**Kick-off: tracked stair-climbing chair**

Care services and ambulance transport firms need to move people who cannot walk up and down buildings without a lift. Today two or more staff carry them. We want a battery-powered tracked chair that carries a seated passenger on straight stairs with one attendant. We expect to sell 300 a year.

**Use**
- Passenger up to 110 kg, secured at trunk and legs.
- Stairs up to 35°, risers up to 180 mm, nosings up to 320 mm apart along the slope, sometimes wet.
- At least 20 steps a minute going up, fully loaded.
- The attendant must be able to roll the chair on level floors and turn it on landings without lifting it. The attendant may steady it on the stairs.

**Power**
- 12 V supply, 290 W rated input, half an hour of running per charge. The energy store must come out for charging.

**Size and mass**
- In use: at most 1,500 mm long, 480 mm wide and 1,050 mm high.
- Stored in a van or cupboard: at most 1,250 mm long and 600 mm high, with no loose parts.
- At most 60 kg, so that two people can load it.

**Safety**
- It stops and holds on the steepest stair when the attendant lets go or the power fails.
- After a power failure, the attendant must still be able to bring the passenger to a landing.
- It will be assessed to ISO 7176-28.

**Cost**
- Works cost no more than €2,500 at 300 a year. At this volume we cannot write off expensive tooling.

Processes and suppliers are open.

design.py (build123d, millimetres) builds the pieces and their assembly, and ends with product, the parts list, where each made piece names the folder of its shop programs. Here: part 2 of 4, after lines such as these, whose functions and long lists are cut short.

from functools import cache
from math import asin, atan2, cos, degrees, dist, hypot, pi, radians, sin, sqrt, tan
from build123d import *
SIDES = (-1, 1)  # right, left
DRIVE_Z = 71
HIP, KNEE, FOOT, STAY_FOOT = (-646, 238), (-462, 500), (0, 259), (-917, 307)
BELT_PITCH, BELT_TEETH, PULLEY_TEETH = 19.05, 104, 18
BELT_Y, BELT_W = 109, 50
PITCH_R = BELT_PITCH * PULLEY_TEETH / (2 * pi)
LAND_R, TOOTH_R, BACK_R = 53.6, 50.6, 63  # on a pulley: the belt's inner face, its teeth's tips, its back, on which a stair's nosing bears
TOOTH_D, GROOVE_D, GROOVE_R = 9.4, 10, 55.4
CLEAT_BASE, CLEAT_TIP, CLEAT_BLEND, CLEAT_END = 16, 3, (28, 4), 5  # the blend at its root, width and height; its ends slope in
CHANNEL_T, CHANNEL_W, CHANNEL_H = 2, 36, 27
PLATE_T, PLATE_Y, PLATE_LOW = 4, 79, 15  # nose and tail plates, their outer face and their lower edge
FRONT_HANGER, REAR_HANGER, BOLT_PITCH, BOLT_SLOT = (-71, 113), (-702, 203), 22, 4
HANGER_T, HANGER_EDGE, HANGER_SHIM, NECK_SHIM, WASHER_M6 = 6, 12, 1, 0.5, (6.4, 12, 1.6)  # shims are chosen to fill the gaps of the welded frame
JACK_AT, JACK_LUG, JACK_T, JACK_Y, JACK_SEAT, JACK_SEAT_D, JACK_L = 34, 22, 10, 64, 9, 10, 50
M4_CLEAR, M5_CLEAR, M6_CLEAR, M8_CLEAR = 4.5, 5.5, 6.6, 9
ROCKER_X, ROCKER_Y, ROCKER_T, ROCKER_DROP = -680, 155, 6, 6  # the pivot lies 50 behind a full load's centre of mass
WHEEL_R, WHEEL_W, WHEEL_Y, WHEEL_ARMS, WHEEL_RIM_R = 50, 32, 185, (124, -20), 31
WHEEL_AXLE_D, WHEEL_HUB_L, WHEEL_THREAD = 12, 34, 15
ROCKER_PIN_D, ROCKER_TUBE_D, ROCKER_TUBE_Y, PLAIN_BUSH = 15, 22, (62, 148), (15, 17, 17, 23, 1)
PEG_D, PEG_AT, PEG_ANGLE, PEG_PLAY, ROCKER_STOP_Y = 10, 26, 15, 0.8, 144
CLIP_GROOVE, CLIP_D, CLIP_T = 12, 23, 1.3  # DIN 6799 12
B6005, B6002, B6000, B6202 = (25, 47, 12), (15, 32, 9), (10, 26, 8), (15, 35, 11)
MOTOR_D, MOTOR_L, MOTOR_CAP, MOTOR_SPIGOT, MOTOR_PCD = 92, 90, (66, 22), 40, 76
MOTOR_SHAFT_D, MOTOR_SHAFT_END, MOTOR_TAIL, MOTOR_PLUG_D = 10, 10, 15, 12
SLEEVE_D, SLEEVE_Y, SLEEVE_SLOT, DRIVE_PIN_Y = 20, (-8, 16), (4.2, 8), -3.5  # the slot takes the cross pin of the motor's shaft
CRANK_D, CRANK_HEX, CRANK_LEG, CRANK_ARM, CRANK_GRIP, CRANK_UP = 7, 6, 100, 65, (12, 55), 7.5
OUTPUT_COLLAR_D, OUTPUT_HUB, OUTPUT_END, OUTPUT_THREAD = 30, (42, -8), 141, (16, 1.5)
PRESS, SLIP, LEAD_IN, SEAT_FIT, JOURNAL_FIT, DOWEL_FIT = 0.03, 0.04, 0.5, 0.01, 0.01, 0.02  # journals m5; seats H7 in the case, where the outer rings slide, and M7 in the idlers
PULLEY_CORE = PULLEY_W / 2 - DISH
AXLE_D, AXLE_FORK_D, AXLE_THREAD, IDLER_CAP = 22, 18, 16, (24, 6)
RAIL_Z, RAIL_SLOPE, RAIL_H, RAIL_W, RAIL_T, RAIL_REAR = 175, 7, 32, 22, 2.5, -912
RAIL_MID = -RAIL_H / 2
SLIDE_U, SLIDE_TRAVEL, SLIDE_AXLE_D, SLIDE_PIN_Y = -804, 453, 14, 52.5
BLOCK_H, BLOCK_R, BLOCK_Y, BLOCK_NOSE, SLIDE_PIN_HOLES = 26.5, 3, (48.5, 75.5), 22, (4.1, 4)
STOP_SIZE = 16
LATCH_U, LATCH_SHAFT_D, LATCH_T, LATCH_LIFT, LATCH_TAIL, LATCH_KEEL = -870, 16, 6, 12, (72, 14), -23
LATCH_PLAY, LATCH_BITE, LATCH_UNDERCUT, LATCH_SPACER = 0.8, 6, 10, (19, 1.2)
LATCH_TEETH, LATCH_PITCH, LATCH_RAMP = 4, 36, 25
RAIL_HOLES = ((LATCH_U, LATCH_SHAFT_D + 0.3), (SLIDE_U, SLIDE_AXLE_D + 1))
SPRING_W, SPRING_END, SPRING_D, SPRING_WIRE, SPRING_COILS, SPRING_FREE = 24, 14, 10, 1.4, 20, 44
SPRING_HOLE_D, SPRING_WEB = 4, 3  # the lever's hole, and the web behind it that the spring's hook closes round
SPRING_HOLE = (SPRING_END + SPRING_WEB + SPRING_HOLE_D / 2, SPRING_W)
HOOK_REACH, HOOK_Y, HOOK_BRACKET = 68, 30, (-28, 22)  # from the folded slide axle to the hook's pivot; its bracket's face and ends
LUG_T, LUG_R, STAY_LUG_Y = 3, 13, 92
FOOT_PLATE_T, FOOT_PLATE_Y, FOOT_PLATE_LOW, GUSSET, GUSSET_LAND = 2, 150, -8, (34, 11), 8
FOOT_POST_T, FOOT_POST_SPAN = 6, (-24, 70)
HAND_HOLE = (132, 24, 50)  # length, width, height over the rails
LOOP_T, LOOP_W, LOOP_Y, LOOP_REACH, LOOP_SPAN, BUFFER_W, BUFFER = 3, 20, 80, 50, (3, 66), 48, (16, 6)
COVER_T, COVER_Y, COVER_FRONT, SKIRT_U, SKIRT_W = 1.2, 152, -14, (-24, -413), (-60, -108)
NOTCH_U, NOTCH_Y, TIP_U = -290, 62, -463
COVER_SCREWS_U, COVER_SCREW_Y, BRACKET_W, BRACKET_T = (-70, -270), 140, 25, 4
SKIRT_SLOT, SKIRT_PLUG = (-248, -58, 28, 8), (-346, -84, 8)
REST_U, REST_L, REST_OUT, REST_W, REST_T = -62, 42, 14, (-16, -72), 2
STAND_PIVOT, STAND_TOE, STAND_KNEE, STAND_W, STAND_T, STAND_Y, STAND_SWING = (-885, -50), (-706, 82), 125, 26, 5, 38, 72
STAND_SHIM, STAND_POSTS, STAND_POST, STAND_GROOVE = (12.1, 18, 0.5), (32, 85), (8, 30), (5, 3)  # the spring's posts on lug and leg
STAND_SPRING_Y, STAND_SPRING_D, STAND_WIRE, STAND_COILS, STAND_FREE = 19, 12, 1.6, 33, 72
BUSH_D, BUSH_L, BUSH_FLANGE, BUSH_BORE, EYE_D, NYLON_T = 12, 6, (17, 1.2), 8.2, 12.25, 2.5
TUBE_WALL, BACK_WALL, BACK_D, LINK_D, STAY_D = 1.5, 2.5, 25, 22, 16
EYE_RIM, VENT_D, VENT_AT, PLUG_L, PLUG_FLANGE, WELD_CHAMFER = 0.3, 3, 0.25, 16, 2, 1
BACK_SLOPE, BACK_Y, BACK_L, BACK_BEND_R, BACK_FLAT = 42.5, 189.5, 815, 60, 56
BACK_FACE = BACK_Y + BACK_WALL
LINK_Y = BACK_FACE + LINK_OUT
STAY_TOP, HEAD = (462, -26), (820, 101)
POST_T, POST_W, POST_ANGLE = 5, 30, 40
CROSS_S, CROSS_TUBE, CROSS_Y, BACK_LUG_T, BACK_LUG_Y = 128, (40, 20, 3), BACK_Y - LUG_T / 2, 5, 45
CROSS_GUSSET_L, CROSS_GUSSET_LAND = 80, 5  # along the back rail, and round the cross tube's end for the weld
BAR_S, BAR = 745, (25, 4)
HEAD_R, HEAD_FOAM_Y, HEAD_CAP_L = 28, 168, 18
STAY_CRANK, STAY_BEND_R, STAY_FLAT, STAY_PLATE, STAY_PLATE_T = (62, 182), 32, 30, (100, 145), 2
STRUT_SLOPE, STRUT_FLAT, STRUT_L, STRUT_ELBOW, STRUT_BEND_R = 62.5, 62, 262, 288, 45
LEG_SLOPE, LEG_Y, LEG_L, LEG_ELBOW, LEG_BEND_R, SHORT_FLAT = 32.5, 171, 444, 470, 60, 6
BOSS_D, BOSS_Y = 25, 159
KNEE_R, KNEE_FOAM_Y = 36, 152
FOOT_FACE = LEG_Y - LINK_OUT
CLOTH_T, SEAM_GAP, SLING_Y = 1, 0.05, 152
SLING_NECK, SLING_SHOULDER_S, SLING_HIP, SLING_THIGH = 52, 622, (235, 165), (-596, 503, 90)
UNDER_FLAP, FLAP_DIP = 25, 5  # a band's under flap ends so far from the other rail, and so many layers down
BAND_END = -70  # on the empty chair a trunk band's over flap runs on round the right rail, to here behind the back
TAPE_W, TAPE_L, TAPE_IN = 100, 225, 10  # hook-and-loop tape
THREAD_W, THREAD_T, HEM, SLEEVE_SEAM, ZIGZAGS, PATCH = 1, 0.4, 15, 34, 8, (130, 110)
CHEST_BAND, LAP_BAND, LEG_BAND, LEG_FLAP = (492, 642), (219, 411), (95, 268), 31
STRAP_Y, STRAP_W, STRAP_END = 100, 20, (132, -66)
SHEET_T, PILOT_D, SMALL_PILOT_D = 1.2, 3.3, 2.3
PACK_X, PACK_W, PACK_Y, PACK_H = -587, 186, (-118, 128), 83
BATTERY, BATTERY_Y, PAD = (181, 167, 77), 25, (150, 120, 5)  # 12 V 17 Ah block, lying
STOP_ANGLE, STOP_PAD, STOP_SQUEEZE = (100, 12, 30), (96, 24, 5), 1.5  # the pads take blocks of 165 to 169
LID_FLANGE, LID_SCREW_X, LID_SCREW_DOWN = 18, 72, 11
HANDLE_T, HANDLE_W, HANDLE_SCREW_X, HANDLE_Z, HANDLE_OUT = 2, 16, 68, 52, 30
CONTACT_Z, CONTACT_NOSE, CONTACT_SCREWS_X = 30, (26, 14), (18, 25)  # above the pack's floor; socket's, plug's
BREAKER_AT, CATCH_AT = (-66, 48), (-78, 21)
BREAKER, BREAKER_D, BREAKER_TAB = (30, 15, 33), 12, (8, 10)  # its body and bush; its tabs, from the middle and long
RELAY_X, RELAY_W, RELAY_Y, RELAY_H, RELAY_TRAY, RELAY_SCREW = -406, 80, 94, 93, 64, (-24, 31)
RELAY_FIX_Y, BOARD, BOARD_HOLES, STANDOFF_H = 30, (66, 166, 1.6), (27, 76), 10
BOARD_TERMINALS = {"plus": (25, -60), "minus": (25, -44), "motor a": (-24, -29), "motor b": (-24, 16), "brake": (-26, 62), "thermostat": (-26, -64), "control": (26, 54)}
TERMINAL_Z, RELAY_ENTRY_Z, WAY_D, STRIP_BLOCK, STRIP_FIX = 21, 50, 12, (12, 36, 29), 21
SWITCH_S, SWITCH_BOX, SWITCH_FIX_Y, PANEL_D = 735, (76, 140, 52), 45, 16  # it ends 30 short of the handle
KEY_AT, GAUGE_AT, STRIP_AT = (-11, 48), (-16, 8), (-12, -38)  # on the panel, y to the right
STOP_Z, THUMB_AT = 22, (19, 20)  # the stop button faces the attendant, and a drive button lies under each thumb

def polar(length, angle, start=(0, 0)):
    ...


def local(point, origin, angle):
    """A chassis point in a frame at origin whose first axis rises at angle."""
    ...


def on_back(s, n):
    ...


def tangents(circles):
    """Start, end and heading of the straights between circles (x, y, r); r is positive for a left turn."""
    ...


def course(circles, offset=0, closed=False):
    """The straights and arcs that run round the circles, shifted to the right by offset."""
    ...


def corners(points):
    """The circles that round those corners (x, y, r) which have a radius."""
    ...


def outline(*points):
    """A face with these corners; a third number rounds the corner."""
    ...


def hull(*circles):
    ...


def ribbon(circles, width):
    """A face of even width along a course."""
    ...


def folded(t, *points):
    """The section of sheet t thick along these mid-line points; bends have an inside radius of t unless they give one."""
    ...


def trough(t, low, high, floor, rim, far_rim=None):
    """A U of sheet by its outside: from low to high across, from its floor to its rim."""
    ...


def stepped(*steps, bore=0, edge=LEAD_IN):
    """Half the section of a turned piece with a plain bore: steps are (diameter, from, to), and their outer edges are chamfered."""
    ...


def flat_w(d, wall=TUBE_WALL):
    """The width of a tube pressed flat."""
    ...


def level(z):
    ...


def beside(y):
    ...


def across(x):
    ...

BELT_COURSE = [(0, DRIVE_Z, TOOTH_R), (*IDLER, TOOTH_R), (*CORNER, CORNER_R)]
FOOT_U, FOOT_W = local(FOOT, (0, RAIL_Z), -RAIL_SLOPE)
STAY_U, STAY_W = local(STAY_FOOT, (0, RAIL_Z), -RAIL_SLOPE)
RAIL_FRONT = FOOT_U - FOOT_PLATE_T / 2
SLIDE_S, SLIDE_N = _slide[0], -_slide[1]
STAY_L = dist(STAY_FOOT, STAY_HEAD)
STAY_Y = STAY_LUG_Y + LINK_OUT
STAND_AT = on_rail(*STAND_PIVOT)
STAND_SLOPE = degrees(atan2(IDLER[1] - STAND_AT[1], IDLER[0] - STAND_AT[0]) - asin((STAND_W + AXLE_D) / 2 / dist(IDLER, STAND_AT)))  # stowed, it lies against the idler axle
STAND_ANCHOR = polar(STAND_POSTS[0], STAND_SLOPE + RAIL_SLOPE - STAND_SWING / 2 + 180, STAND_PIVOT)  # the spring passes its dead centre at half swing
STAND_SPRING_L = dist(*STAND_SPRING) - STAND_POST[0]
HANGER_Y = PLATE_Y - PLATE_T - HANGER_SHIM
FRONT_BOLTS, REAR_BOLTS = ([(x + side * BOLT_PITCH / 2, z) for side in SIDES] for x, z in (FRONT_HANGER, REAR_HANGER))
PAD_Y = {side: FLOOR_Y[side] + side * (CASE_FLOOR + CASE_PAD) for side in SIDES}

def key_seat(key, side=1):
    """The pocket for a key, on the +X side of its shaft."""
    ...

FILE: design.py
@cache
def make_idler_axle():
    inner, seat, end = PLATE_Y - PLATE_T - 0.6, BELT_Y - PULLEY_CORE, BELT_Y + PULLEY_CORE - 0.3
    with BuildPart() as axle:
        with BuildSketch(Plane.XZ):
            add(stepped((B6202[0], -end, -seat), (AXLE_FORK_D, -seat, -inner), (AXLE_D, -inner, inner), (AXLE_FORK_D, inner, seat), (B6202[0], seat, end)))
        revolve(axis=Axis.Z)
        with Locations((0, 0, -end), (0, 0, end)):
            Cylinder(3, 2 * AXLE_THREAD, mode=Mode.SUBTRACT)  # M6
        with BuildSketch(across(JACK_SEAT)):
            with GridLocations(0, 2 * JACK_Y, 1, 2):
                Circle(JACK_SEAT_D / 2)
        extrude(amount=AXLE_D, mode=Mode.SUBTRACT)
    return axle.part


@cache
def make_idler_spacer():
    half = PULLEY_CORE - B6202[2]
    with BuildPart() as spacer:
        with BuildSketch(Plane.XZ):
            add(stepped((20, -half, half), bore=B6202[0] + 0.2))
        revolve(axis=Axis.Z)
    return spacer.part


@cache
def make_idler_cap():
    d, t = IDLER_CAP
    with BuildPart() as cap:
        with BuildSketch(Plane.XZ):
            Polygon((M6_CLEAR / 2, 0), (10, 0), (10, 1), (d / 2, 1), (d / 2, t - 1), (d / 2 - 1, t), (6.72, t), (M6_CLEAR / 2, t - 6.72 + M6_CLEAR / 2), align=None)
        revolve(axis=Axis.Z)
    return cap.part


# Floor wheels

@cache
def make_rocker():
    front, rear = WHEEL_ARMS
    with BuildPart() as rocker:
        with BuildSketch(Plane.XZ):
            add(hull((front, -ROCKER_DROP, 14), (front - 56, 1, 18), (0, 0, 20), (rear, -ROCKER_DROP, 14)))
            Circle(ROCKER_PIN_D / 2 + 0.1, mode=Mode.SUBTRACT)
            with Locations((front, -ROCKER_DROP), (rear, -ROCKER_DROP)):
                Circle(WHEEL_AXLE_D / 2 + 0.1, mode=Mode.SUBTRACT)
            with Locations(polar(PEG_AT, PEG_ANGLE)):
                Circle(PEG_D / 2 + 0.1, mode=Mode.SUBTRACT)
        extrude(amount=ROCKER_T / 2, both=True)
    return rocker.part


@cache
def make_rocker_peg():
    with BuildPart() as peg:
        with BuildSketch(level(ROCKER_STOP_Y - ROCKER_T / 2)):
            Circle(PEG_D / 2)
        extrude(amount=ROCKER_Y - ROCKER_STOP_Y + ROCKER_T)
    return peg.part


ROCKER_CLIP_Y = ROCKER_TUBE_Y[0] - PLAIN_BUSH[4] - 0.2


@cache
def make_rocker_pin():
    collar, plate, d = ROCKER_TUBE_Y[1] + PLAIN_BUSH[4] + 0.1, ROCKER_Y - ROCKER_T / 2, ROCKER_PIN_D - 2 * SLIP
    groove = ROCKER_CLIP_Y - CLIP_T - 0.05
    with BuildPart() as pin:
        with BuildSketch(Plane.XZ):
            add(stepped((d, groove - 3, groove), (CLIP_GROOVE, groove, ROCKER_CLIP_Y), (d, ROCKER_CLIP_Y, collar), (ROCKER_TUBE_D, collar, plate), (ROCKER_PIN_D, plate, plate + ROCKER_T)))
        revolve(axis=Axis.Z)
    return pin.part


WHEEL_END = WHEEL_Y + WHEEL_HUB_L / 2


@cache
def make_wheel_axle():
    plate, hub, end = ROCKER_Y + ROCKER_T / 2, WHEEL_END - WHEEL_HUB_L, WHEEL_END - 0.5
    with BuildPart() as axle:
        with BuildSketch(Plane.XZ):
            add(stepped((WHEEL_AXLE_D, plate - ROCKER_T, plate), (18, plate, hub), (WHEEL_AXLE_D - SLIP, hub, end)))
        revolve(axis=Axis.Z)
        with Locations((0, 0, end)):
            Hole(4, WHEEL_THREAD)  # M8
    return axle.part


# Upper frame

@cache
def make_seat_rail():
    with BuildPart() as rail:
        with BuildSketch(Plane((RAIL_REAR, 0, 0), x_dir=(0, 0, -1), z_dir=(1, 0, 0))):
            add(trough(RAIL_T, RAIL_MID, -RAIL_MID, PLATE_Y, PLATE_Y - RAIL_W))
        extrude(amount=RAIL_FRONT - RAIL_REAR)
        with BuildSketch(beside(PLATE_Y)):
            for u, d in RAIL_HOLES:
                with Locations((u, 0)):
                    Circle(d / 2)
        extrude(amount=RAIL_T, mode=Mode.SUBTRACT)
    return rail.part


def hanger(bolts):
    under = lambda x: RAIL_Z - RAIL_H / cos(radians(RAIL_SLOPE)) - x * tan(radians(RAIL_SLOPE))
    (rear, z0), (front, z1), edge = *bolts, HANGER_EDGE
    with BuildPart() as plate:
        with BuildSketch(Plane.XZ):
            add(outline((rear - edge, z0 - edge, 8), (front + edge, z1 - edge, 8), (front + edge, under(front + edge)), (rear - 4 * edge, under(rear - 4 * edge)),
                        (rear - 4 * edge, under(rear - 4 * edge) - 3), (rear - edge, z0 + edge, 8)))
            with Locations(*bolts):
                Circle(3, mode=Mode.SUBTRACT)  # M6
        extrude(amount=HANGER_T / 2, both=True)
    return plate.part


@cache
def make_front_hanger():
    return hanger(FRONT_BOLTS)


@cache
def make_rear_hanger():
    return hanger(REAR_BOLTS)


@cache
def make_hanger_shim():
    with BuildPart() as shim:
        with BuildSketch(Plane.XZ):
            RectangleRounded(2 * BOLT_PITCH, 2 * HANGER_EDGE - 4, 3)
            with Locations((0, HANGER_EDGE)), GridLocations(BOLT_PITCH, 0, 2, 1):
                SlotCenterToCenter(2 * HANGER_EDGE, M6_CLEAR, rotation=90, mode=Mode.SUBTRACT)
        extrude(amount=HANGER_SHIM / 2, both=True)
    return shim.part


@cache
def make_rear_plate():
    half, reach = STAY_LUG_Y - LUG_T, LATCH_U - RAIL_REAR + LUG_T
    low, high = RAIL_MID + LATCH_KEEL, RAIL_MID + (LATCH_KEEL + LATCH_TAIL[1]) / cos(radians(LATCH_LIFT)) + reach * tan(radians(LATCH_LIFT))
    edge = [(10, low - 8, 5), (24, -RAIL_H, 5), (half, -RAIL_H), (half, 0), (18, 0, 5), (7, RAIL_MID + SPRING_W + 7, 5)]
    with BuildPart() as plate:
        with BuildSketch(Plane.YZ):
            add(outline(*edge, *((-y, *rest) for y, *rest in edge[::-1])))
            with Locations((0, low)):  # the ends of this window stop the latch
                Rectangle(LATCH_T + 2, high - low, align=(Align.CENTER, Align.MIN), mode=Mode.SUBTRACT)
            with Locations((0, RAIL_MID + SPRING_W)):
                Circle(2, mode=Mode.SUBTRACT)
        extrude(amount=-LUG_T)
    return plate.part


@cache
def make_stay_lug():
    with BuildPart() as lug:
        with BuildSketch(Plane.XZ):
            add(hull((STAY_U, STAY_W, LUG_R), (RAIL_REAR - 9, 3 - RAIL_H, 3), (RAIL_REAR + 3, 3 - RAIL_H, 3), (RAIL_REAR + 3, 0, 3)))
            with Locations((STAY_U, STAY_W)):
                Circle(BUSH_BORE / 2, mode=Mode.SUBTRACT)
        extrude(amount=LUG_T / 2, both=True)
    return lug.part


@cache
def make_rail_stop():
    with BuildPart() as stop:
        Box(STOP_SIZE, HANGER_T, STOP_SIZE)
    return stop.part


@cache
def make_cover_bracket():
    root, end = PLATE_Y, COVER_Y - 4
    with BuildPart() as bracket:
        with BuildSketch():
            add(outline((-BRACKET_W / 2, root), (BRACKET_W / 2, root), (BRACKET_W / 2, end, 5), (-BRACKET_W / 2, end, 5)))
            with Locations((0, COVER_SCREW_Y)):
                Circle(2, mode=Mode.SUBTRACT)  # M4
        extrude(amount=-BRACKET_T)
    return bracket.part


@cache
def make_foot_plate():
    t, top, (wide, narrow) = FOOT_PLATE_T, FOOT_W - LINK_D / 2, GUSSET
    with BuildPart() as plate:
        with BuildSketch(Plane((0, 0, FOOT_PLATE_LOW), x_dir=(0, -1, 0), z_dir=(0, 0, 1))):
            add(trough(t, -FOOT_PLATE_Y, FOOT_PLATE_Y, 0, wide))
        extrude(amount=top - FOOT_PLATE_LOW)
        with BuildSketch(Plane.XZ):
            Polygon((wide, FOOT_PLATE_LOW + GUSSET_LAND), (wide, top), (narrow, top), align=None)
        extrude(amount=FOOT_PLATE_Y, both=True, mode=Mode.SUBTRACT)
        with BuildSketch(Plane.YZ):
            add(outline((-PLATE_Y - 2, 0), (-PLATE_Y - 2, -RAIL_H - 2, 3), (PLATE_Y + 2, -RAIL_H - 2, 3), (PLATE_Y + 2, 0)))
        extrude(amount=t)
        with BuildSketch(Plane.YZ):
            with Locations((0, HAND_HOLE[2])):
                RectangleRounded(*HAND_HOLE[:2], 6)
        extrude(amount=t, mode=Mode.SUBTRACT)
    return plate.part


def link_tube(half):
    """A cross tube that ends in a plug at half to each side."""
    with BuildPart() as tube:
        with BuildSketch():
            Circle(LINK_D / 2)
            Circle(LINK_D / 2 - TUBE_WALL, mode=Mode.SUBTRACT)
        extrude(amount=half - PLUG_FLANGE, both=True)
    return tube.part


@cache
def make_foot_bar():
    return link_tube(FOOT_FACE)


@cache
def make_tube_plug():
    r = LINK_D / 2
    with BuildPart() as plug:
        with BuildSketch(Plane.XZ):
            add(stepped((LINK_D - 2 * TUBE_WALL - 0.2, -PLUG_L, -PLUG_FLANGE), (LINK_D, -PLUG_FLANGE, 0), bore=8, edge=0.3))  # M8
            add(outline((r - WELD_CHAMFER, -PLUG_FLANGE), (r, -PLUG_FLANGE), (r, WELD_CHAMFER - PLUG_FLANGE)), mode=Mode.SUBTRACT)  # its seam is dressed flush
        revolve(axis=Axis.Z)
    return plug.part


@cache
def make_foot_post():
    """Takes the thrust of the leg rails from the foot plate down to a seat rail."""
    with BuildPart() as post:
        with BuildSketch(level(FOOT_POST_SPAN[0])):
            Rectangle(FOOT_POST_T, LOOP_W)
        extrude(amount=FOOT_POST_SPAN[1] - FOOT_POST_SPAN[0])
    return post.part


@cache
def make_bumper_loop():
    (low, high), root, mid = LOOP_SPAN, RAIL_FRONT + FOOT_PLATE_T + FOOT_POST_T, LOOP_T / 2
    with BuildPart() as loop:
        with BuildSketch(Plane.XZ):
            add(folded(LOOP_T, (root, low + mid), (LOOP_REACH - mid, low + mid, 6), (LOOP_REACH - mid, high - mid, 6), (root, high - mid)))
        extrude(amount=LOOP_W / 2, both=True)
        with Locations(Plane((LOOP_REACH, 0, BUFFER_W), z_dir=(1, 0, 0))):
            Hole(M4_CLEAR / 2, LOOP_T)
    return loop.part


@cache
def make_cover():
    t, (front, rear), (shallow, deep), flat = COVER_T, SKIRT_U, SKIRT_W, COVER_Y - 2.5 * COVER_T
    with BuildPart() as cover:
        with BuildSketch(across(rear)):
            add(trough(t, -COVER_Y, COVER_Y, t, deep))
        extrude(amount=front - rear)
        with BuildSketch(Plane.XZ):
            add(outline((front, 2 * t), (rear, 2 * t), (rear, deep, 52), (front, shallow, 14)))
        extrude(amount=COVER_Y, both=True, mode=Mode.INTERSECT)
        with BuildSketch():
            half = [(COVER_FRONT, flat), (rear, flat), (TIP_U, PLATE_Y, 4), (TIP_U, NOTCH_Y)]
            add(outline(*half, *((u, -y, *r) for u, y, *r in half[::-1])))
        extrude(amount=t)
        with BuildSketch():
            add(outline((NOTCH_U, -NOTCH_Y, 3), (NOTCH_U, NOTCH_Y, 3), (TIP_U, NOTCH_Y), (TIP_U, -NOTCH_Y)))
            with Locations(*((u, side * COVER_SCREW_Y) for u in COVER_SCREWS_U for side in SIDES)):
                Circle(M4_CLEAR / 2)
        extrude(amount=t, mode=Mode.SUBTRACT)
        with BuildSketch(beside(COVER_Y)):
            with Locations(SKIRT_SLOT[:2]):
                SlotOverall(*SKIRT_SLOT[2:], rotation=RAIL_SLOPE)
            with Locations(SKIRT_PLUG[:2]):
                Circle(SKIRT_PLUG[2] / 2)
        extrude(amount=t, mode=Mode.SUBTRACT)
    return cover.part


@cache
def make_cover_rest():
    (top, low), mid = REST_W, REST_T / 2
    with BuildPart() as rest:
        with BuildSketch(Plane.YZ):
            add(folded(REST_T, (0, top - mid), (REST_OUT - mid, top - mid), (REST_OUT - mid, low)))
        extrude(amount=REST_L / 2, both=True)
    return rest.part


# Slider and latch

@cache
def make_slide_block():
    with BuildPart() as block:
        with BuildSketch(across(BLOCK_NOSE)):
            with Locations((sum(BLOCK_Y) / 2, 0)):
                RectangleRounded(BLOCK_Y[1] - BLOCK_Y[0], BLOCK_H, BLOCK_R)
        extrude(amount=LATCH_U + LATCH_SPACER[0] / 2 - SLIDE_U - BLOCK_NOSE)
        with Locations(Plane.XZ):
            Hole(SLIDE_AXLE_D / 2 + 0.05, BLOCK_Y[1])
        with Locations((0, SLIDE_PIN_Y)):
            Hole(SLIDE_PIN_HOLES[0] / 2, BLOCK_H)
    return block.part


@cache
def make_slide_axle():
    with BuildPart() as axle:
        with BuildSketch(Plane.XZ):
            add(stepped((SLIDE_AXLE_D, 1 - BLOCK_Y[1], BLOCK_Y[1] - 1), edge=1))
        revolve(axis=Axis.Z)
        with BuildSketch(Plane.XZ):
            with GridLocations(0, 2 * SLIDE_PIN_Y, 1, 2):
                Circle(SLIDE_PIN_HOLES[1] / 2)
        extrude(amount=SLIDE_AXLE_D, both=True, mode=Mode.SUBTRACT)
    return axle.part


def catch_tooth(axle):
    """The corners of a tooth that stands up ahead of the slide axle at x = axle. Its face is undercut, so that the load draws it in."""
    tip, deck = axle + SLIDE_AXLE_D / 2 + 0.3, -SLIDE_AXLE_D / 2 - LATCH_PLAY
    return [(tip + (LATCH_BITE - deck) * tan(radians(LATCH_UNDERCUT)), deck), (tip, LATCH_BITE), (tip + 3, LATCH_BITE), (tip + LATCH_RAMP, deck)]


@cache
def make_latch_lever():
    """A ratchet under the slide axle: it catches wherever the back is let go in the last 108 mm. Its tail is pulled up to free it; a foot on it shuts it."""
    teeth, (length, width) = [corner for k in range(LATCH_TEETH) for corner in catch_tooth(SLIDE_U - LATCH_U + k * LATCH_PITCH)], LATCH_TAIL
    (nose, deck), horn = teeth[-1], SPRING_W + 9
    with BuildPart() as lever:
        with BuildSketch(Plane.XZ):
            Circle(LATCH_SHAFT_D)
            add(outline((0, LATCH_KEEL), (nose - 15, LATCH_KEEL, 10), *teeth[::-1], (SPRING_END + 34, deck, 6), (SPRING_END + 18, horn, 8), (SPRING_END, horn, 3), (SPRING_END, 0), (0, 0)))
            add(outline((-length, LATCH_KEEL, 6), (0, LATCH_KEEL), (0, LATCH_KEEL + width), (-length, LATCH_KEEL + width, 6)))
            Circle(LATCH_SHAFT_D / 2 + 0.15, mode=Mode.SUBTRACT)
            with Locations(SPRING_HOLE):
                Circle(SPRING_HOLE_D / 2, mode=Mode.SUBTRACT)
        extrude(amount=LATCH_T / 2, both=True)
    return lever.part


LATCH_CLIP_Y = PLATE_Y + 0.5


@cache
def make_latch_shaft():
    groove = LATCH_CLIP_Y + CLIP_T + 0.05
    end = [(CLIP_GROOVE, LATCH_CLIP_Y, groove), (LATCH_SHAFT_D, groove, groove + 2.5)]
    with BuildPart() as shaft:
        with BuildSketch(Plane.XZ):
            add(stepped(*((d, -b, -a) for d, a, b in end[::-1]), (LATCH_SHAFT_D, -LATCH_CLIP_Y, LATCH_CLIP_Y), *end))
        revolve(axis=Axis.Z)
    return shaft.part


@cache
def make_latch_spacer():
    """Keeps the lever in the middle of its shaft, and is the rear stop of a slide block."""
    (d, wall), start = LATCH_SPACER, LATCH_T / 2 + 0.4
    with BuildPart() as spacer:
        with BuildSketch(level(start)):
            Circle(d / 2)
            Circle(d / 2 - wall, mode=Mode.SUBTRACT)
        extrude(amount=PLATE_Y - RAIL_T - 0.3 - start)
    return spacer.part


SPRING_L = LATCH_U + SPRING_END - RAIL_REAR


def coil(d, wire, length):
    with BuildPart() as spring:
        with BuildSketch():
            Circle(d / 2)
            Circle(d / 2 - wire, mode=Mode.SUBTRACT)
        extrude(amount=length)
    return spring.part


@cache
def make_latch_spring():
    return coil(SPRING_D, SPRING_WIRE, SPRING_L)


@cache
def make_fold_hook():
    """Drops over the slide axle and keeps the seat folded for carrying. Its two toes stop it on its bracket."""
    tooth = [(-x, -z) for x, z in catch_tooth(HOOK_REACH)]
    (nose, roof), toe = tooth[-1], local((14, RAIL_MID), (0, 0), -LATCH_LIFT)
    with BuildPart() as hook:
        with BuildSketch(Plane.XZ):
            add(outline(toe, (12, 10, 8), (-30, roof + 10, 20), (nose, roof + 10, 4), *tooth[::-1], (-45, roof, 6), (-26, RAIL_MID), (-20, RAIL_MID)))
            Circle(EYE_D / 2, mode=Mode.SUBTRACT)
        extrude(amount=LUG_T / 2, both=True)
    return hook.part


@cache
def make_hook_bracket():
    ear, foot = HOOK_Y - LUG_T / 2, RAIL_MID - LUG_T / 2
    with BuildPart() as bracket:
        with BuildSketch(across(HOOK_BRACKET[0])):
            add(folded(LUG_T, (HANGER_Y - 4, foot), (ear, foot), (ear, 13)))
        extrude(amount=HOOK_BRACKET[1] - HOOK_BRACKET[0])
        with Locations(Plane.XZ):
            Hole(BUSH_BORE / 2, HOOK_Y)
    return bracket.part


# Stand

@cache
def make_stand():
    """X runs along its thigh. Kicked down, its heel meets the rear plate and its toe is 25 off the floor."""
    rear, under = RAIL_REAR - LUG_T - 2 - STAND_PIVOT[0], -RAIL_H - STAND_PIVOT[1]
    heel = [local(corner, (0, 0), STAND_SLOPE + RAIL_SLOPE - STAND_SWING) for corner in ((-4, under - 3), (-12, under), (rear, under), (rear, under - 12), (-4, -15))]
    with BuildPart() as stand:
        with BuildSketch(Plane.XZ):
            Circle(STAND_W / 2 + 3)
            add(hull((0, 0, STAND_W / 2), (STAND_KNEE, 0, STAND_W / 2)))
            add(hull((STAND_KNEE, 0, STAND_W / 2), (*local(STAND_TOE, STAND_AT, STAND_SLOPE), 10)))
            add(outline(*heel))
            Circle(EYE_D / 2, mode=Mode.SUBTRACT)
            with Locations((STAND_POSTS[1], 0)):
                Circle(STAND_POST[0] / 2 + 0.1, mode=Mode.SUBTRACT)
        extrude(amount=STAND_T / 2, both=True)
    return stand.part


@cache
def make_stand_lug():
    """Welded to the rear plate; its fork bears on the latch's shaft."""
    (u, w), tip = STAND_PIVOT, LATCH_U + 8
    with BuildPart() as lug:
        with BuildSketch(Plane.XZ):
            add(outline((RAIL_REAR, 0), (RAIL_REAR, -RAIL_H), (u - 10, w - 13, 12), (u + 14, w - 13, 12), (tip, -RAIL_H - 4), (tip, 5, 4), (u, 5)))
            with Locations((tip, RAIL_MID)):
                SlotCenterToCenter(2 * (tip - LATCH_U), LATCH_SPACER[0] + 0.3, mode=Mode.SUBTRACT)
            with Locations(STAND_PIVOT):
                Circle(BUSH_BORE / 2, mode=Mode.SUBTRACT)
            with Locations(STAND_ANCHOR):
                Circle(STAND_POST[0] / 2 + 0.1, mode=Mode.SUBTRACT)
        extrude(amount=STAND_T / 2, both=True)
    return lug.part


@cache
def make_stand_post():
    """The spring's hook lies in its groove."""
    (d, length), (groove, width), root = STAND_POST, STAND_GROOVE, STAND_Y + STAND_T - STAND_SPRING_Y
    with BuildPart() as post:
        with BuildSketch(Plane.XZ):
            add(stepped((d, root - length, -width / 2), (groove, -width / 2, width / 2), (d, width / 2, root)))
        revolve(axis=Axis.Z)
    return post.part


@cache
def make_stand_spring():
    return coil(STAND_SPRING_D, STAND_WIRE, STAND_SPRING_L)


# Seat frame

def round_section(d):
    """A circle in the eight arcs that the sides and corners of a pressed section run into."""
    cuts = [90 * k + side for k in range(4) for side in SIDES]
    return Wire([Edge.make_three_point_arc(*(polar(d / 2, angle) for angle in (a, (a + b) / 2, b))) for a, b in zip(cuts, cuts[1:] + [cuts[0] + 360])])


def pressed_section(thin, wide, chamfer):
    x, y = thin / 2, wide / 2
    half = [(x, chamfer - y), (x, y - chamfer), (x - chamfer, y), (chamfer - x, y)]
    return Wire.make_polygon(half + [(-a, -b) for a, b in half])


def vent_of(d, points, flats):
    """Where a tube that is shut at both ends breathes: a quarter along its longest straight, and further by the pressed end if the tube starts there."""
    straight = max(course(corners(points)), key=lambda edge: round(edge.length, 3))
    return straight @ (VENT_AT + (flats[0] + d) / straight.length * ((straight @ 0 - Vector(points[0])).length < 1))


def bent_tube(d, points, flats, eyes, wall=TUBE_WALL):
    """A tube along points in XY. flats: the length pressed shut at its start and its end, thin along Y. eyes: the hole in each, round which the end is cut."""
    path, width, taper = course(corners(points)), flat_w(d, wall), 1.2 * d
    ends = [Plane(path[0] @ 0, x_dir=(0, 1, 0), z_dir=path[0] % 0), Plane(path[-1] @ 1, x_dir=(0, 1, 0), z_dir=-(path[-1] % 1))]
    mouths = [end.offset(flat + taper if flat else 0) for end, flat in zip(ends, flats)]
    stops = [tuple(mouth.origin)[:2] for mouth in mouths]
    with BuildPart() as tube:
        with BuildSketch(mouths[0]):
            Circle(d / 2)
            Circle(d / 2 - wall, mode=Mode.SUBTRACT)
        sweep(path=Wire(course(corners([stops[0], *points[1:-1], stops[1]]))))
        for end, mouth, flat, eye in zip(ends, mouths, flats, eyes):
            if not flat:
                continue
            shut, hollow = pressed_section(2 * wall, width, 0.2), pressed_section(0.3, width - 2 * wall, 0.1)
            extrude(end * Face(shut), flat, end.z_dir)
            add(Solid.make_loft([end.offset(flat) * shut, mouth * round_section(d)], ruled=True))
            add(Solid.make_loft([end.offset(flat + 0.5) * hollow, mouth * round_section(d - 2 * wall)], ruled=True), mode=Mode.SUBTRACT)
            if eye:
                with BuildSketch(Plane(end.origin, x_dir=end.z_dir, z_dir=(0, 1, 0))):
                    Rectangle(width, 2 * width)
                    with Locations((width / 2, 0)):
                        Circle(width / 2 + EYE_RIM, mode=Mode.SUBTRACT)
                        Circle(eye / 2)
                extrude(amount=d, both=True, mode=Mode.SUBTRACT)
        if all(flats):
            with Locations(vent_of(d, points, flats)):
                Cylinder(VENT_D / 2, d, align=(Align.CENTER, Align.CENTER, Align.MAX), mode=Mode.SUBTRACT)
    return tube.part


BACK_PATH = [(-flat_w(BACK_D, BACK_WALL) / 2, -BACK_Y), (BACK_L, -BACK_Y, BACK_BEND_R), (BACK_L, BACK_Y, BACK_BEND_R), (-flat_w(BACK_D, BACK_WALL) / 2, BACK_Y)]
STAY_PATH = [(-flat_w(STAY_D) / 2, STAY_Y), (STAY_CRANK[0], STAY_Y, STAY_BEND_R), (STAY_CRANK[1], LINK_Y, STAY_BEND_R), (STAY_L + flat_w(STAY_D) / 2, LINK_Y)]
STRUT_PATH = [(-flat_w(LINK_D) / 2, 0), (STRUT_L, 0)]
LEG_PATH = [(6, 0), (LEG_L, 0)]


@cache
def make_back_frame():
    return bent_tube(BACK_D, BACK_PATH, (BACK_FLAT, BACK_FLAT), (BUSH_BORE, BUSH_BORE), BACK_WALL)


@cache
def make_stay_tube():
    return bent_tube(STAY_D, STAY_PATH, (STAY_FLAT, STAY_FLAT), (EYE_D, EYE_D))


@cache
def make_strut():
    return bent_tube(LINK_D, STRUT_PATH, (STRUT_FLAT, SHORT_FLAT), (EYE_D, 0))


@cache
def make_leg_rail():
    with BuildPart() as rail:
        add(bent_tube(LINK_D, LEG_PATH, (0, SHORT_FLAT), (0, 0)))
        with Locations(Plane.XZ):
            Hole(BOSS_D / 2 + 0.1, LINK_D)
    return rail.part


def curved_end(start, elbow, r, eye):
    """The curved flat end of a link, cut from sheet and butt welded to the pressed tube."""
    with BuildPart() as end:
        with BuildSketch(Plane.XZ):
            add(ribbon(corners([(start, 0), (elbow, 0, r), eye]), flat_w(LINK_D)))
            with Locations(eye):
                Circle(flat_w(LINK_D) / 2)
                Circle(EYE_D / 2, mode=Mode.SUBTRACT)
        extrude(amount=LUG_T / 2, both=True)
    return end.part


@cache
def make_strut_foot():
    return curved_end(STRUT_L, STRUT_ELBOW, STRUT_BEND_R, local(HIP, KNEE, STRUT_SLOPE - 180))


@cache
def make_leg_foot():
    return curved_end(LEG_L, LEG_ELBOW, LEG_BEND_R, local(FOOT, KNEE, -LEG_SLOPE))


@cache
def make_knee_boss():
    with BuildPart() as boss:
        with BuildSketch(Plane.XZ):
            add(stepped((BOSS_D, BOSS_Y, BACK_FACE), bore=BUSH_BORE))
        revolve(axis=Axis.Z)
    return boss.part


@cache
def make_knee_tube():
    return link_tube(BOSS_Y)


@cache
def make_head_tube():
    return link_tube(BACK_Y - POST_T / 2)


def foam_roll(r, half):
    with BuildPart() as roll:
        with BuildSketch():
            Circle(r)
            Circle(LINK_D / 2, mode=Mode.SUBTRACT)
        extrude(amount=half, both=True)
    return roll.part


@cache
def make_knee_foam():
    return foam_roll(KNEE_R, KNEE_FOAM_Y)


@cache
def make_head_foam():
    return foam_roll(HEAD_R, HEAD_FOAM_Y)


def roll_cap(r, length, crown):
    bore = LINK_D / 2 + 0.2
    with BuildPart() as cap:
        with BuildSketch(Plane.XZ):
            add(outline((bore, 0), (r, 0), (r, length, crown), (bore, length)))
        revolve(axis=Axis.Z)
    return cap.part


@cache
def make_knee_cap():
    return roll_cap(KNEE_R, BOSS_Y - KNEE_FOAM_Y - 0.2, 6)


@cache
def make_head_cap():
    return roll_cap(HEAD_R + CLOTH_T, HEAD_CAP_L, 12)


@cache
def make_pivot_bush():
    with BuildPart() as bush:
        with BuildSketch(Plane.XZ):
            add(stepped((BUSH_D, 0, BUSH_L), (BUSH_FLANGE[0], BUSH_L, BUSH_L + BUSH_FLANGE[1]), bore=BUSH_BORE, edge=0.3))
        revolve(axis=Axis.Z)
    return bush.part


@cache
def make_back_cross_tube():
    width, high, wall = CROSS_TUBE
    with BuildPart() as tube:
        with BuildSketch(Plane.XZ):
            RectangleRounded(width, high, 2 * wall)
            RectangleRounded(width - 2 * wall, high - 2 * wall, wall, mode=Mode.SUBTRACT)
        extrude(amount=CROSS_Y, both=True)
    return tube.part


@cache
def make_tube_gusset():
    """Shuts an end of the cross tube and takes the slider's twist into the back rail; the hole vents the tube."""
    width, high, _ = CROSS_TUBE
    edge = [(width / 2 + CROSS_GUSSET_LAND, -high / 2 - CROSS_GUSSET_LAND, 5), (CROSS_GUSSET_L / 2, high / 2 - LUG_T), (CROSS_GUSSET_L / 2, high / 2)]
    with BuildPart() as gusset:
        with BuildSketch(Plane.XZ):
            add(outline(*edge, *((-s, *rest) for s, *rest in edge[::-1])))
            Circle(VENT_D / 2, mode=Mode.SUBTRACT)
        extrude(amount=LUG_T / 2, both=True)
    return gusset.part


@cache
def make_back_lug():
    top, half = -BACK_D / 2 - CROSS_TUBE[1], CROSS_TUBE[0] / 2 - 2
    with BuildPart() as lug:
        with BuildSketch(Plane.XZ):
            add(hull((CROSS_S + half, top, 0), (CROSS_S - half, top, 0), (SLIDE_S, SLIDE_N, 15)))
            with Locations((SLIDE_S, SLIDE_N)):
                Circle(SLIDE_AXLE_D / 2 + 0.15, mode=Mode.SUBTRACT)
        extrude(amount=BACK_LUG_T / 2, both=True)
    return lug.part


@cache
def make_stay_ear():
    with BuildPart() as ear:
        with BuildSketch(Plane.XZ):
            add(hull((18, -BACK_D / 2, 0), (-18, -BACK_D / 2, 0), (0, STAY_TOP[1], LUG_R - 1)))
            with Locations((0, STAY_TOP[1])):
                Circle(BUSH_BORE / 2, mode=Mode.SUBTRACT)
        extrude(amount=LUG_T / 2, both=True)
    return ear.part

@cache
def make_head_post():
    top, slant = polar(13, POST_ANGLE, HEAD), POST_W / 2 / sin(radians(POST_ANGLE))
    root = HEAD[0] - (HEAD[1] - BACK_D / 2) / tan(radians(POST_ANGLE))
    with BuildPart() as post:
        with BuildSketch(Plane.XZ):
            add(outline((root - slant, BACK_D / 2), (root + slant, BACK_D / 2), (*polar(POST_W / 2, POST_ANGLE - 90, top), 8), (*polar(POST_W / 2, POST_ANGLE + 90, top), 8)))
            with Locations(HEAD):
                Circle(M8_CLEAR / 2, mode=Mode.SUBTRACT)
        extrude(amount=POST_T / 2, both=True)
    return post.part


@cache
def make_switch_bar():
    with BuildPart() as bar:
        Box(BAR[0], 2 * BACK_Y - BACK_D, BAR[1])
        with GridLocations(0, 2 * SWITCH_FIX_Y, 1, 2):
            Hole(2)  # M4
    return bar.part


def stay_y(x):
    """How far out the stay's tube lies, x along it."""
    return STAY_Y + (LINK_Y - STAY_Y) * min(max((x - STAY_CRANK[0]) / (STAY_CRANK[1] - STAY_CRANK[0]), 0), 1)


@cache
def make_stay_plate():
    with BuildPart() as plate:
        with BuildSketch():
            half = [(x, stay_y(x) + 3, 2) for x in STAY_PLATE]
            add(outline(*half, *((x, -y, r) for x, y, r in half[::-1])))
        extrude(amount=STAY_PLATE_T)
    return plate.part


# Cloth

LAYER = CLOTH_T + SEAM_GAP  # from one layer of cloth to the next
LIES = CLOTH_T / 2 + SEAM_GAP  # from a face to the middle of the cloth on it


def sling_course():
    """From the seam behind the head roll, round it, down the back and up round the knee roll to the seam under the thighs."""
    bed = CLOTH_T / 2 - BACK_D / 2
    head, shoulder = on_back(*HEAD), on_back(SLING_SHOULDER_S, bed)
    down = degrees(atan2(shoulder[1] - head[1], shoulder[0] - head[0]))
    neck = lambda along, back: polar(back, down - 90, polar(along, down, head))
    seat = [corners([head, (*shoulder, 100), on_back(0, bed)])[1], (*on_back(SLING_HIP[0], bed + SLING_HIP[1]), SLING_HIP[1]), SLING_THIGH]
    _, thigh, up = tangents(seat)[1]
    under = lambda along, below: polar(below, up - 90, polar(-along, up, thigh))
    return [(*neck(SLING_NECK + 45, LAYER), 0), (*neck(SLING_NECK, LAYER + 14), 14), (*head, -HEAD_R - LIES), (*neck(SLING_NECK, -14), 14),
            *seat, (*KNEE, -KNEE_R - LIES), (*under(5, LAYER + 20), 20), (*under(50, LAYER), 0)]


@cache
def make_sling():
    with BuildPart() as sling:
        with BuildSketch(Plane.XZ):
            add(ribbon(sling_course(), CLOTH_T))
        extrude(amount=SLING_Y, both=True)
    return sling.part


def calf_course():
    r, bed = KNEE_R + LIES + LAYER, CLOTH_T / 2 - LINK_D / 2
    return [(*polar(3, 195, polar(r, 105)), 0), (0, 0, -r), (LEG_BAND[0] + 55, bed + 60, 60), (LEG_BAND[1] - 20, bed, 0)]


def strap_course():
    """Sewn under the calf panel, from where it hangs."""
    start, _, down = tangents(calf_course())[1]
    under = lambda along, below: polar(below, down - 90, polar(along, down, start))
    return [(*under(70, LAYER), 0), (*under(42, LAYER + 4), 4), (76, -38, 25), (*STRAP_END, 0)]


def back_band_course():
    """Round both back rails. Its two flaps open out to 1080, and close over a trunk of 380 x 300 with 260 of overlap."""
    r = BACK_D / 2 + LIES
    return [(UNDER_FLAP - BACK_Y, r - FLAP_DIP * LAYER, 0), (BACK_Y, 0, -r), (-BACK_Y, 0, -r), (BACK_Y, 0, -r - 2 * LAYER), (BAND_END, -r - 2 * LAYER, 0)]


def leg_band_course():
    r = LINK_D / 2 + LIES
    return [(LEG_Y - UNDER_FLAP, r - FLAP_DIP * LAYER, 0), (-LEG_Y, 0, r), (LEG_Y, 0, r), (-LEG_Y, 0, r + 2 * LAYER), (-LEG_Y - r - 2 * LAYER, -LEG_FLAP, 0)]


@cache
def make_calf_panel():
    with BuildPart() as panel:
        with BuildSketch(Plane.XZ):
            add(ribbon(calf_course(), CLOTH_T))
        extrude(amount=SLING_Y, both=True)
    return panel.part


@cache
def make_strap_tail():
    with BuildPart() as strap:
        with BuildSketch(Plane.XZ):
            add(ribbon(strap_course(), CLOTH_T))
        extrude(amount=STRAP_W / 2, both=True)
    return strap.part


def back_band(span):
    with BuildPart() as band:
        with BuildSketch(across(span[0])):
            add(ribbon(back_band_course(), CLOTH_T))
        extrude(amount=span[1] - span[0])
    return band.part


@cache
def make_chest_band():
    return back_band(CHEST_BAND)


@cache
def make_lap_band():
    return back_band(LAP_BAND)


@cache
def make_leg_band():
    (upper, lower), flap = LEG_BAND, leg_band_course()[-1][0]
    with BuildPart() as band:
        with BuildSketch(across(upper)):
            add(ribbon(leg_band_course(), CLOTH_T))
        extrude(amount=lower - upper)
        with BuildSketch(beside(flap)):
            Polygon((upper, -10), (upper, -LEG_FLAP), (lower, -LEG_FLAP), align=None)
        extrude(amount=CLOTH_T / 2 + 0.01, both=True, mode=Mode.SUBTRACT)
    return band.part


@cache
def make_chest_patch():
    with BuildPart() as patch:
        with BuildSketch():
            RectangleRounded(*PATCH, 4)
        extrude(amount=CLOTH_T / 2, both=True)
    return patch.part


@cache
def make_flat_tape():
    with BuildPart() as tape:
        Box(TAPE_W, TAPE_L, CLOTH_T, align=(Align.CENTER, Align.MIN, Align.CENTER))
    return tape.part


@cache
def make_loop_tape():
    """Lines the outer two thirds of a trunk band's over flap."""
    _, end, heading = tangents(back_band_course())[2]
    r = BACK_D / 2 + LIES + LAYER
    with BuildPart() as tape:
        with BuildSketch(Plane.YZ):
            add(ribbon([(*polar(LAYER, heading - 90, polar(-BACK_Y, heading, end)), 0), (BACK_Y, 0, -r), (BAND_END + TAPE_IN, -r, 0)], CLOTH_T))
        extrude(amount=TAPE_W / 2, both=True)
    return tape.part


@cache
def seam(length, width, zigzags=0):
    """Stitches round a field that runs from the origin along Y, with a zigzag between its long sides."""
    turns = [((-1) ** k * width / 2, length * k / (2 * zigzags)) for k in range(1, 2 * zigzags)]
    with BuildPart() as stitches:
        with BuildSketch():
            with Locations((0, length / 2)):
                Rectangle(width + THREAD_W, length + THREAD_W)
                Rectangle(width - THREAD_W, length - THREAD_W, mode=Mode.SUBTRACT)
            for a, b in zip(turns, turns[1:]):
                add(hull((*a, 0.4 * THREAD_W), (*b, 0.4 * THREAD_W)))
        extrude(amount=THREAD_T / 2, both=True)
    return stitches.part


# Battery pack, relay box and switch box

def sheet_box(width, low, high, tall, ends=None):
    """A folded box, open at the top: width along X, low to high along Y."""
    t = SHEET_T
    with BuildPart(mode=Mode.PRIVATE) as box:
        with BuildSketch(beside(high - 2.5 * t)):
            add(trough(t, -width / 2, width / 2, 0, tall))
        extrude(amount=high - low - 5 * t)
        with BuildSketch(Plane.YZ):
            add(trough(t, low, high, 0, ends or tall))
        extrude(amount=width / 2 - 2.5 * t, both=True)
    return box.part


def sheet_lid(width, low, high, top, drop, screws, d):
    with BuildPart(mode=Mode.PRIVATE) as lid:
        with BuildSketch(Plane.YZ):
            add(trough(SHEET_T, low, high, top, top - drop))
        extrude(amount=width / 2, both=True)
        with BuildSketch(beside(high)):
            with Locations(*screws):
                Circle(d / 2)
        extrude(amount=high - low, mode=Mode.SUBTRACT)
    return lid.part


PACK_SCREWS = [(side * LID_SCREW_X, PACK_H - LID_SCREW_DOWN) for side in SIDES]
SWITCH_SCREWS = [(0, SWITCH_BOX[2] - LID_SCREW_DOWN)]
RELAY_ENTRIES, RELAY_INNER_W = [(-x, y) for x, y in BOARD_TERMINALS.values()], RELAY_W - 2 * SHEET_T - 0.6


@cache
def make_pack_case():
    with BuildPart() as case:
        add(sheet_box(PACK_W, *PACK_Y, PACK_H))
        with BuildSketch(beside(PACK_Y[0])):
            with Locations(*PACK_SCREWS):
                Circle(M4_CLEAR / 2)
            with Locations(BREAKER_AT):
                Circle(BREAKER_D / 2 + 0.1)
            with Locations((0, CONTACT_Z)):
                RectangleRounded(CONTACT_NOSE[0] + 0.6, CONTACT_NOSE[1] + 0.6, 1)
                with GridLocations(2 * CONTACT_SCREWS_X[1], 0, 2, 1):
                    Circle(1.6)
        extrude(amount=-SHEET_T, mode=Mode.SUBTRACT)
        with BuildSketch(beside(PACK_Y[1])):
            with Locations(*PACK_SCREWS):
                Circle(M4_CLEAR / 2)
            with Locations(*((side * HANDLE_SCREW_X, HANDLE_Z) for side in SIDES)):
                Circle(M5_CLEAR / 2)
            with Locations(CATCH_AT):
                SlotOverall(9, 6.5)  # the tip of the thumb screw keeps the pack down behind its stop
        extrude(amount=SHEET_T, mode=Mode.SUBTRACT)
    return case.part


@cache
def make_pack_lid():
    return sheet_lid(PACK_W - 2 * SHEET_T - 0.6, PACK_Y[0] + SHEET_T, PACK_Y[1] - SHEET_T, PACK_H, LID_FLANGE, PACK_SCREWS, PILOT_D)


@cache
def make_battery_stop():
    (length, foot, high), mid = STOP_ANGLE, SHEET_T / 2
    with BuildPart() as stop:
        with BuildSketch(Plane.YZ):
            add(folded(SHEET_T, (foot, mid), (mid, mid), (mid, high)))
        extrude(amount=length / 2, both=True)
    return stop.part


@cache
def make_pack_pad():
    with BuildPart() as pad:
        with BuildSketch():
            RectangleRounded(*PAD[:2], 5)
        extrude(amount=-PAD[2])
    return pad.part


@cache
def make_stop_pad():
    with BuildPart() as pad:
        with BuildSketch(Plane.XZ):
            RectangleRounded(*STOP_PAD[:2], 3)
        extrude(amount=STOP_PAD[2])
    return pad.part


@cache
def make_pack_handle():
    mid = HANDLE_T / 2
    half = [(HANDLE_SCREW_X + 9, mid), (HANDLE_SCREW_X - 14, mid, 3), (HANDLE_SCREW_X - 24, HANDLE_OUT - mid, 20)]
    with BuildPart() as handle:
        with BuildSketch():
            add(folded(HANDLE_T, *half, *((-x, *rest) for x, *rest in half[::-1])))
        extrude(amount=HANDLE_W / 2, both=True)
        with BuildSketch(Plane.XZ):
            with GridLocations(2 * HANDLE_SCREW_X, 0, 2, 1):
                Circle(M5_CLEAR / 2)
        extrude(amount=-HANDLE_T, mode=Mode.SUBTRACT)
    return handle.part


@cache
def make_relay_box():
    with BuildPart() as box:
        add(sheet_box(RELAY_INNER_W, SHEET_T - RELAY_Y, RELAY_Y - SHEET_T, RELAY_TRAY))
        with BuildSketch():
            with GridLocations(2 * BOARD_HOLES[0], 2 * BOARD_HOLES[1], 2, 2):
                Circle(2.1)  # for clinched standoffs
            with GridLocations(0, 2 * RELAY_FIX_Y, 1, 2):
                Circle(M4_CLEAR / 2)
        extrude(amount=SHEET_T, mode=Mode.SUBTRACT)
        with BuildSketch(Plane.XZ):
            with Locations(RELAY_SCREW):
                Circle(PILOT_D / 2)
        extrude(amount=RELAY_Y, both=True, mode=Mode.SUBTRACT)
        for side in SIDES:
            with BuildSketch(Plane.YZ):
                with Locations(*((y, RELAY_ENTRY_Z) for x, y in RELAY_ENTRIES if x * side > 0)):
                    Circle(WAY_D / 2)
            extrude(amount=side * RELAY_W, mode=Mode.SUBTRACT)
    return box.part


@cache
def make_relay_lid():
    with BuildPart() as lid:
        add(sheet_lid(RELAY_W - 5 * SHEET_T, -RELAY_Y, RELAY_Y, RELAY_H, RELAY_H - RELAY_SCREW[1] + 8, [RELAY_SCREW], M4_CLEAR))
        with BuildSketch(Plane.XZ):
            add(trough(SHEET_T, -RELAY_W / 2, RELAY_W / 2, RELAY_H, RELAY_TRAY - 5))
        extrude(amount=RELAY_Y - 2.5 * SHEET_T, both=True)
    return lid.part


@cache
def make_relay_board():
    with BuildPart() as board:
        with BuildSketch():
            Rectangle(*BOARD[:2])
            with GridLocations(2 * BOARD_HOLES[0], 2 * BOARD_HOLES[1], 2, 2):
                Circle(1.6, mode=Mode.SUBTRACT)
        extrude(amount=BOARD[2])
    return board.part


SWITCH_ENTRY = (STRIP_AT[1], 26)


@cache
def make_switch_box():
    length, width, tall = SWITCH_BOX
    with BuildPart() as box:
        add(sheet_box(length, -width / 2, width / 2, tall))
        with Locations(KEY_AT, GAUGE_AT, Plane((length / 2, 0, STOP_Z), z_dir=(1, 0, 0))):
            Hole(PANEL_D / 2 + 0.1, SHEET_T)  # 16 mm panel devices
        with Locations(STRIP_AT), GridLocations(0, STRIP_FIX, 1, 2):
            Hole(1.6, SHEET_T)
        with BuildSketch(Plane.XZ):
            with Locations(*SWITCH_SCREWS):
                Circle(M4_CLEAR / 2)
            with Locations(THUMB_AT):
                Circle(PANEL_D / 2 + 0.1)
        extrude(amount=width, both=True, mode=Mode.SUBTRACT)
        with BuildSketch(Plane.YZ):
            with Locations(SWITCH_ENTRY):
                Circle(WAY_D / 2)
        extrude(amount=-length, mode=Mode.SUBTRACT)
    return box.part


@cache
def make_switch_lid():
    length, width, tall = SWITCH_BOX
    with BuildPart() as lid:
        add(sheet_lid(length - 2 * SHEET_T - 0.6, SHEET_T - width / 2, width / 2 - SHEET_T, tall, LID_FLANGE, SWITCH_SCREWS, PILOT_D))
        with Locations(*((BAR_S - SWITCH_S, side * SWITCH_FIX_Y, tall) for side in SIDES)):
            Hole(M4_CLEAR / 2, 2 * SHEET_T)
    return lid.part


# Bought parts

@cache
def round_part(*points):
    with BuildPart() as part:
        with BuildSketch(Plane.XZ):
            add(outline(*points))
        revolve(axis=Axis.Z)
    return part.part


def ring(bore, outside, length):
    return round_part((bore / 2, 0), (outside / 2, 0), (outside / 2, length), (bore / 2, length))


HEADS = {"ISO7380": {4: (7.6, 2.2, 2.5), 5: (9.5, 2.75, 3), 6: (10.5, 3.3, 4), 8: (14, 4.4, 5)}, "ISO4762": {4: (7, 4, 3), 5: (8.5, 5, 4), 6: (10, 6, 5)},
         "ISO10642": {4: (8.96, 2.48, 2.5), 6: (13.44, 3.72, 4)}, "ISO7045": {3: (5.6, 2.4, 1.5)}, "TAPPING": {2.9: (5.5, 2.4, 1.5), 4.2: (8, 3.5, 2)}}  # across, high, key


@cache
def screw(standard, d, length):
    wide, high, key = HEADS[standard][d]
    if standard == "ISO10642":
        head, top = [(d / 2, -high), (wide / 2, 0)], 0
    elif standard == "ISO4762":
        head, top = [(d / 2, 0), (wide / 2, 0), (wide / 2, high, 0.5)], high
    else:
        head, top = [(d / 2, 0), (wide / 2, 0), (wide / 2, 0.15 * high), (0.42 * wide, 0.62 * high, 0.3 * wide), (0.22 * wide, high)], high
    with BuildPart() as part:
        with BuildSketch(Plane.XZ):
            add(outline((0, -length), (0.42 * d, -length), (d / 2, 0.08 * d - length), *head, (0, top)))
        revolve(axis=Axis.Z)
        with BuildSketch(level(top)):
            RegularPolygon(key / 2, 6, major_radius=False)
        extrude(amount=-0.55 * high, mode=Mode.SUBTRACT)
    return part.part


@cache
def nut(d, flats, high, collar=0):
    with BuildPart() as part:
        with BuildSketch():
            RegularPolygon(flats / 2, 6, major_radius=False)
        extrude(amount=high)
        if collar:
            with Locations((0, 0, high + collar / 2)):
                Cone(0.47 * flats, 0.4 * flats, collar)
        Hole(d / 2)
    return part.part


@cache
def make_shaft_nut():
    r = OUTPUT_THREAD[0] / 2
    with BuildPart() as part:
        add(round_part((r, 0), (14, 0), (14, 5.6), (12, 5.6), (11.5, 8.7), (r, 8.7)))
        with PolarLocations(14, 4):
            Box(4, 4, 2 * 5.6, mode=Mode.SUBTRACT)
    return part.part


@cache
def make_jack_screw():
    with BuildPart() as bolt:
        with BuildSketch():
            RegularPolygon(6.5, 6, major_radius=False)
        extrude(amount=5.3)
        Cylinder(4, JACK_L, align=(Align.CENTER, Align.CENTER, Align.MAX))
    return bolt.part


@cache
def make_clip():
    with BuildPart() as clip:
        with BuildSketch():
            Circle(CLIP_D / 2)
            Circle(CLIP_GROOVE / 2, mode=Mode.SUBTRACT)
            Polygon((0, -5), (CLIP_D, -7), (CLIP_D, 7), (0, 5), align=None, mode=Mode.SUBTRACT)
        extrude(amount=CLIP_T)
    return clip.part


def race(bearing):
    return bearing[0] + 0.32 * (bearing[1] - bearing[0])


def inner_ring(bearing):
    return ring(bearing[0], race(bearing), bearing[2])


def outer_ring(bearing):
    return ring(race(bearing) + 0.6, *bearing[1:])


@cache
def make_key(key):
    with BuildPart() as part:
        extrude(key_seat(key, 0), key[2])
    return part.part


@cache
def make_belt():
    pitch_line = Wire(course(BELT_COURSE, PITCH_R - TOOTH_R, closed=True))
    stations = []
    for k in range(BELT_TEETH):
        at = (k / BELT_TEETH + pitch_line.param_at_point((0, DRIVE_Z - PITCH_R))) % 1
        way = pitch_line % at
        stations.append(Location(pitch_line @ at, degrees(atan2(way.Y, way.X)) - 90))
    root, tip, (blend, rise), half = BACK_R - PITCH_R - 2, DRIVE_Z - PITCH_R, CLEAT_BLEND, BELT_W / 2
    flank = [(root, blend / 2), (root + rise, (CLEAT_BASE - (CLEAT_BASE - CLEAT_TIP) * rise / (tip - root)) / 2), (tip, CLEAT_TIP / 2)]
    with BuildPart(mode=Mode.PRIVATE) as cleat:
        with BuildSketch(Plane.XZ):
            Polygon(*((x, -z) for x, z in flank), *flank[::-1], align=None)
        extrude(amount=half, both=True)
        with BuildSketch():
            Polygon((root, -half), (root + rise, -half), (tip, CLEAT_END - half), (tip, half - CLEAT_END), (root + rise, half), (root, half), align=None)
        extrude(amount=blend, both=True, mode=Mode.INTERSECT)
    with BuildPart() as belt:
        with BuildSketch(Plane.XZ):
            add(Face(Wire(course(BELT_COURSE, BACK_R - TOOTH_R, closed=True)), [Wire(course(BELT_COURSE, LAND_R - TOOTH_R, closed=True))]))
            with Locations(*(station * Pos(TOOTH_R + TOOTH_D / 2 - PITCH_R, 0) for station in stations)):
                Circle(TOOTH_D / 2)
        extrude(amount=half, both=True)
        with Locations(*(Rot(90, 0, 0) * station * Rot(-90, 0, 0) for station in stations[::2])):
            add(cleat.part)
    return belt.part


@cache
def make_motor():
    """Its face lies on z = 0, its body below."""
    with BuildPart() as motor:
        with BuildSketch(Plane.XZ):
            add(outline((MOTOR_SHAFT_D / 2 + 0.1, 3), (MOTOR_SPIGOT / 2 - SLIP, 3), (MOTOR_SPIGOT / 2 - SLIP, 0), (MOTOR_D / 2, 0, 1), (MOTOR_D / 2, -MOTOR_L, 3), (MOTOR_SHAFT_D / 2 + 0.1, -MOTOR_L)))
            add(outline((0, -12), (26, -12), (26, 12 - MOTOR_L), (0, 12 - MOTOR_L)), mode=Mode.SUBTRACT)
        revolve(axis=Axis.Z)
        with GridLocations(0, MOTOR_PCD, 1, 2):
            Hole(M5_CLEAR / 2, MOTOR_L)
    return motor.part


def make_motor_cap():
    (d, length), r = MOTOR_CAP, MOTOR_PLUG_D / 2
    return round_part((r, -length), (d / 2, -length, 10), (d / 2, 0), (d / 4, 0), (d / 4, COVER_T - length), (r, COVER_T - length))


@cache
def make_motor_shaft():
    """A cross hole at its drive end; at its tail a socket for the hand crank."""
    end, tail = MOTOR_SHAFT_END - PAD_Y[-1], -MOTOR_L - MOTOR_TAIL
    with BuildPart() as shaft:
        with BuildSketch(Plane.XZ):
            add(stepped((MOTOR_SHAFT_D - SLIP, tail, 12.2 - MOTOR_L), (51, 12.2 - MOTOR_L, -12.2), (MOTOR_SHAFT_D - SLIP, -12.2, end)))
        revolve(axis=Axis.Z)
        with Locations(Plane((0, 0, DRIVE_PIN_Y - PAD_Y[-1]), z_dir=(1, 0, 0))):
            Hole(2, MOTOR_SHAFT_D)
        with BuildSketch(level(tail)):
            RegularPolygon(CRANK_HEX / 2 + 0.05, 6, major_radius=False)
        extrude(amount=10, mode=Mode.SUBTRACT)
    return shaft.part


@cache
def make_hand_crank():
    """Its leg lies along Y. Without power it winds the chair against the brake, which stays on: 31 N on the grip."""
    half, (grip, length) = CRANK_LEG / 2 - 10, CRANK_GRIP
    path = course(corners([(0, half), (0, -half - 10, 8), (-CRANK_ARM, -half - 10, 8), (-CRANK_ARM, -half - 20)]))
    with BuildPart() as crank:
        with BuildSketch(beside(half)):
            Circle(CRANK_D / 2)
        sweep(path=Wire(path))
        with BuildSketch(beside(half)):
            RegularPolygon(CRANK_HEX / 2, 6, major_radius=False)
        extrude(amount=-10)
        with BuildSketch(beside(-half - 20)):
            with Locations((-CRANK_ARM, 0)):
                Circle(grip / 2)
        extrude(amount=length)
    return crank.part


@cache
def make_crank_clip():
    r, stem = CRANK_D / 2, M4_CLEAR / 2
    with BuildPart() as clip:
        with BuildSketch(Plane.XZ):
            add(outline((-r - 1.5, 0), (r + 1.5, 0), (r + 1.5, CRANK_UP + 3, 1), (-r - 1.5, CRANK_UP + 3, 1)))
            with Locations((0, CRANK_UP)):
                Circle(r, mode=Mode.SUBTRACT)
                Rectangle(CRANK_D - 1, CRANK_D, align=(Align.CENTER, Align.MIN), mode=Mode.SUBTRACT)
        extrude(amount=4, both=True)
        add(round_part((0, 0), (1.2, 0), (1.2, -CHANNEL_T - 4), (stem - 0.5, -CHANNEL_T - 4), (stem + 0.35, -CHANNEL_T - 0.4), (stem + 0.35, -CHANNEL_T), (stem, -CHANNEL_T), (stem, 1), (0, 1)))
    return clip.part


def spring_pin(length):
    return round_part((1.2, 0), (1.8, 0), (2 + PRESS, 0.8), (2 + PRESS, length - 0.8), (1.8, length), (1.2, length))
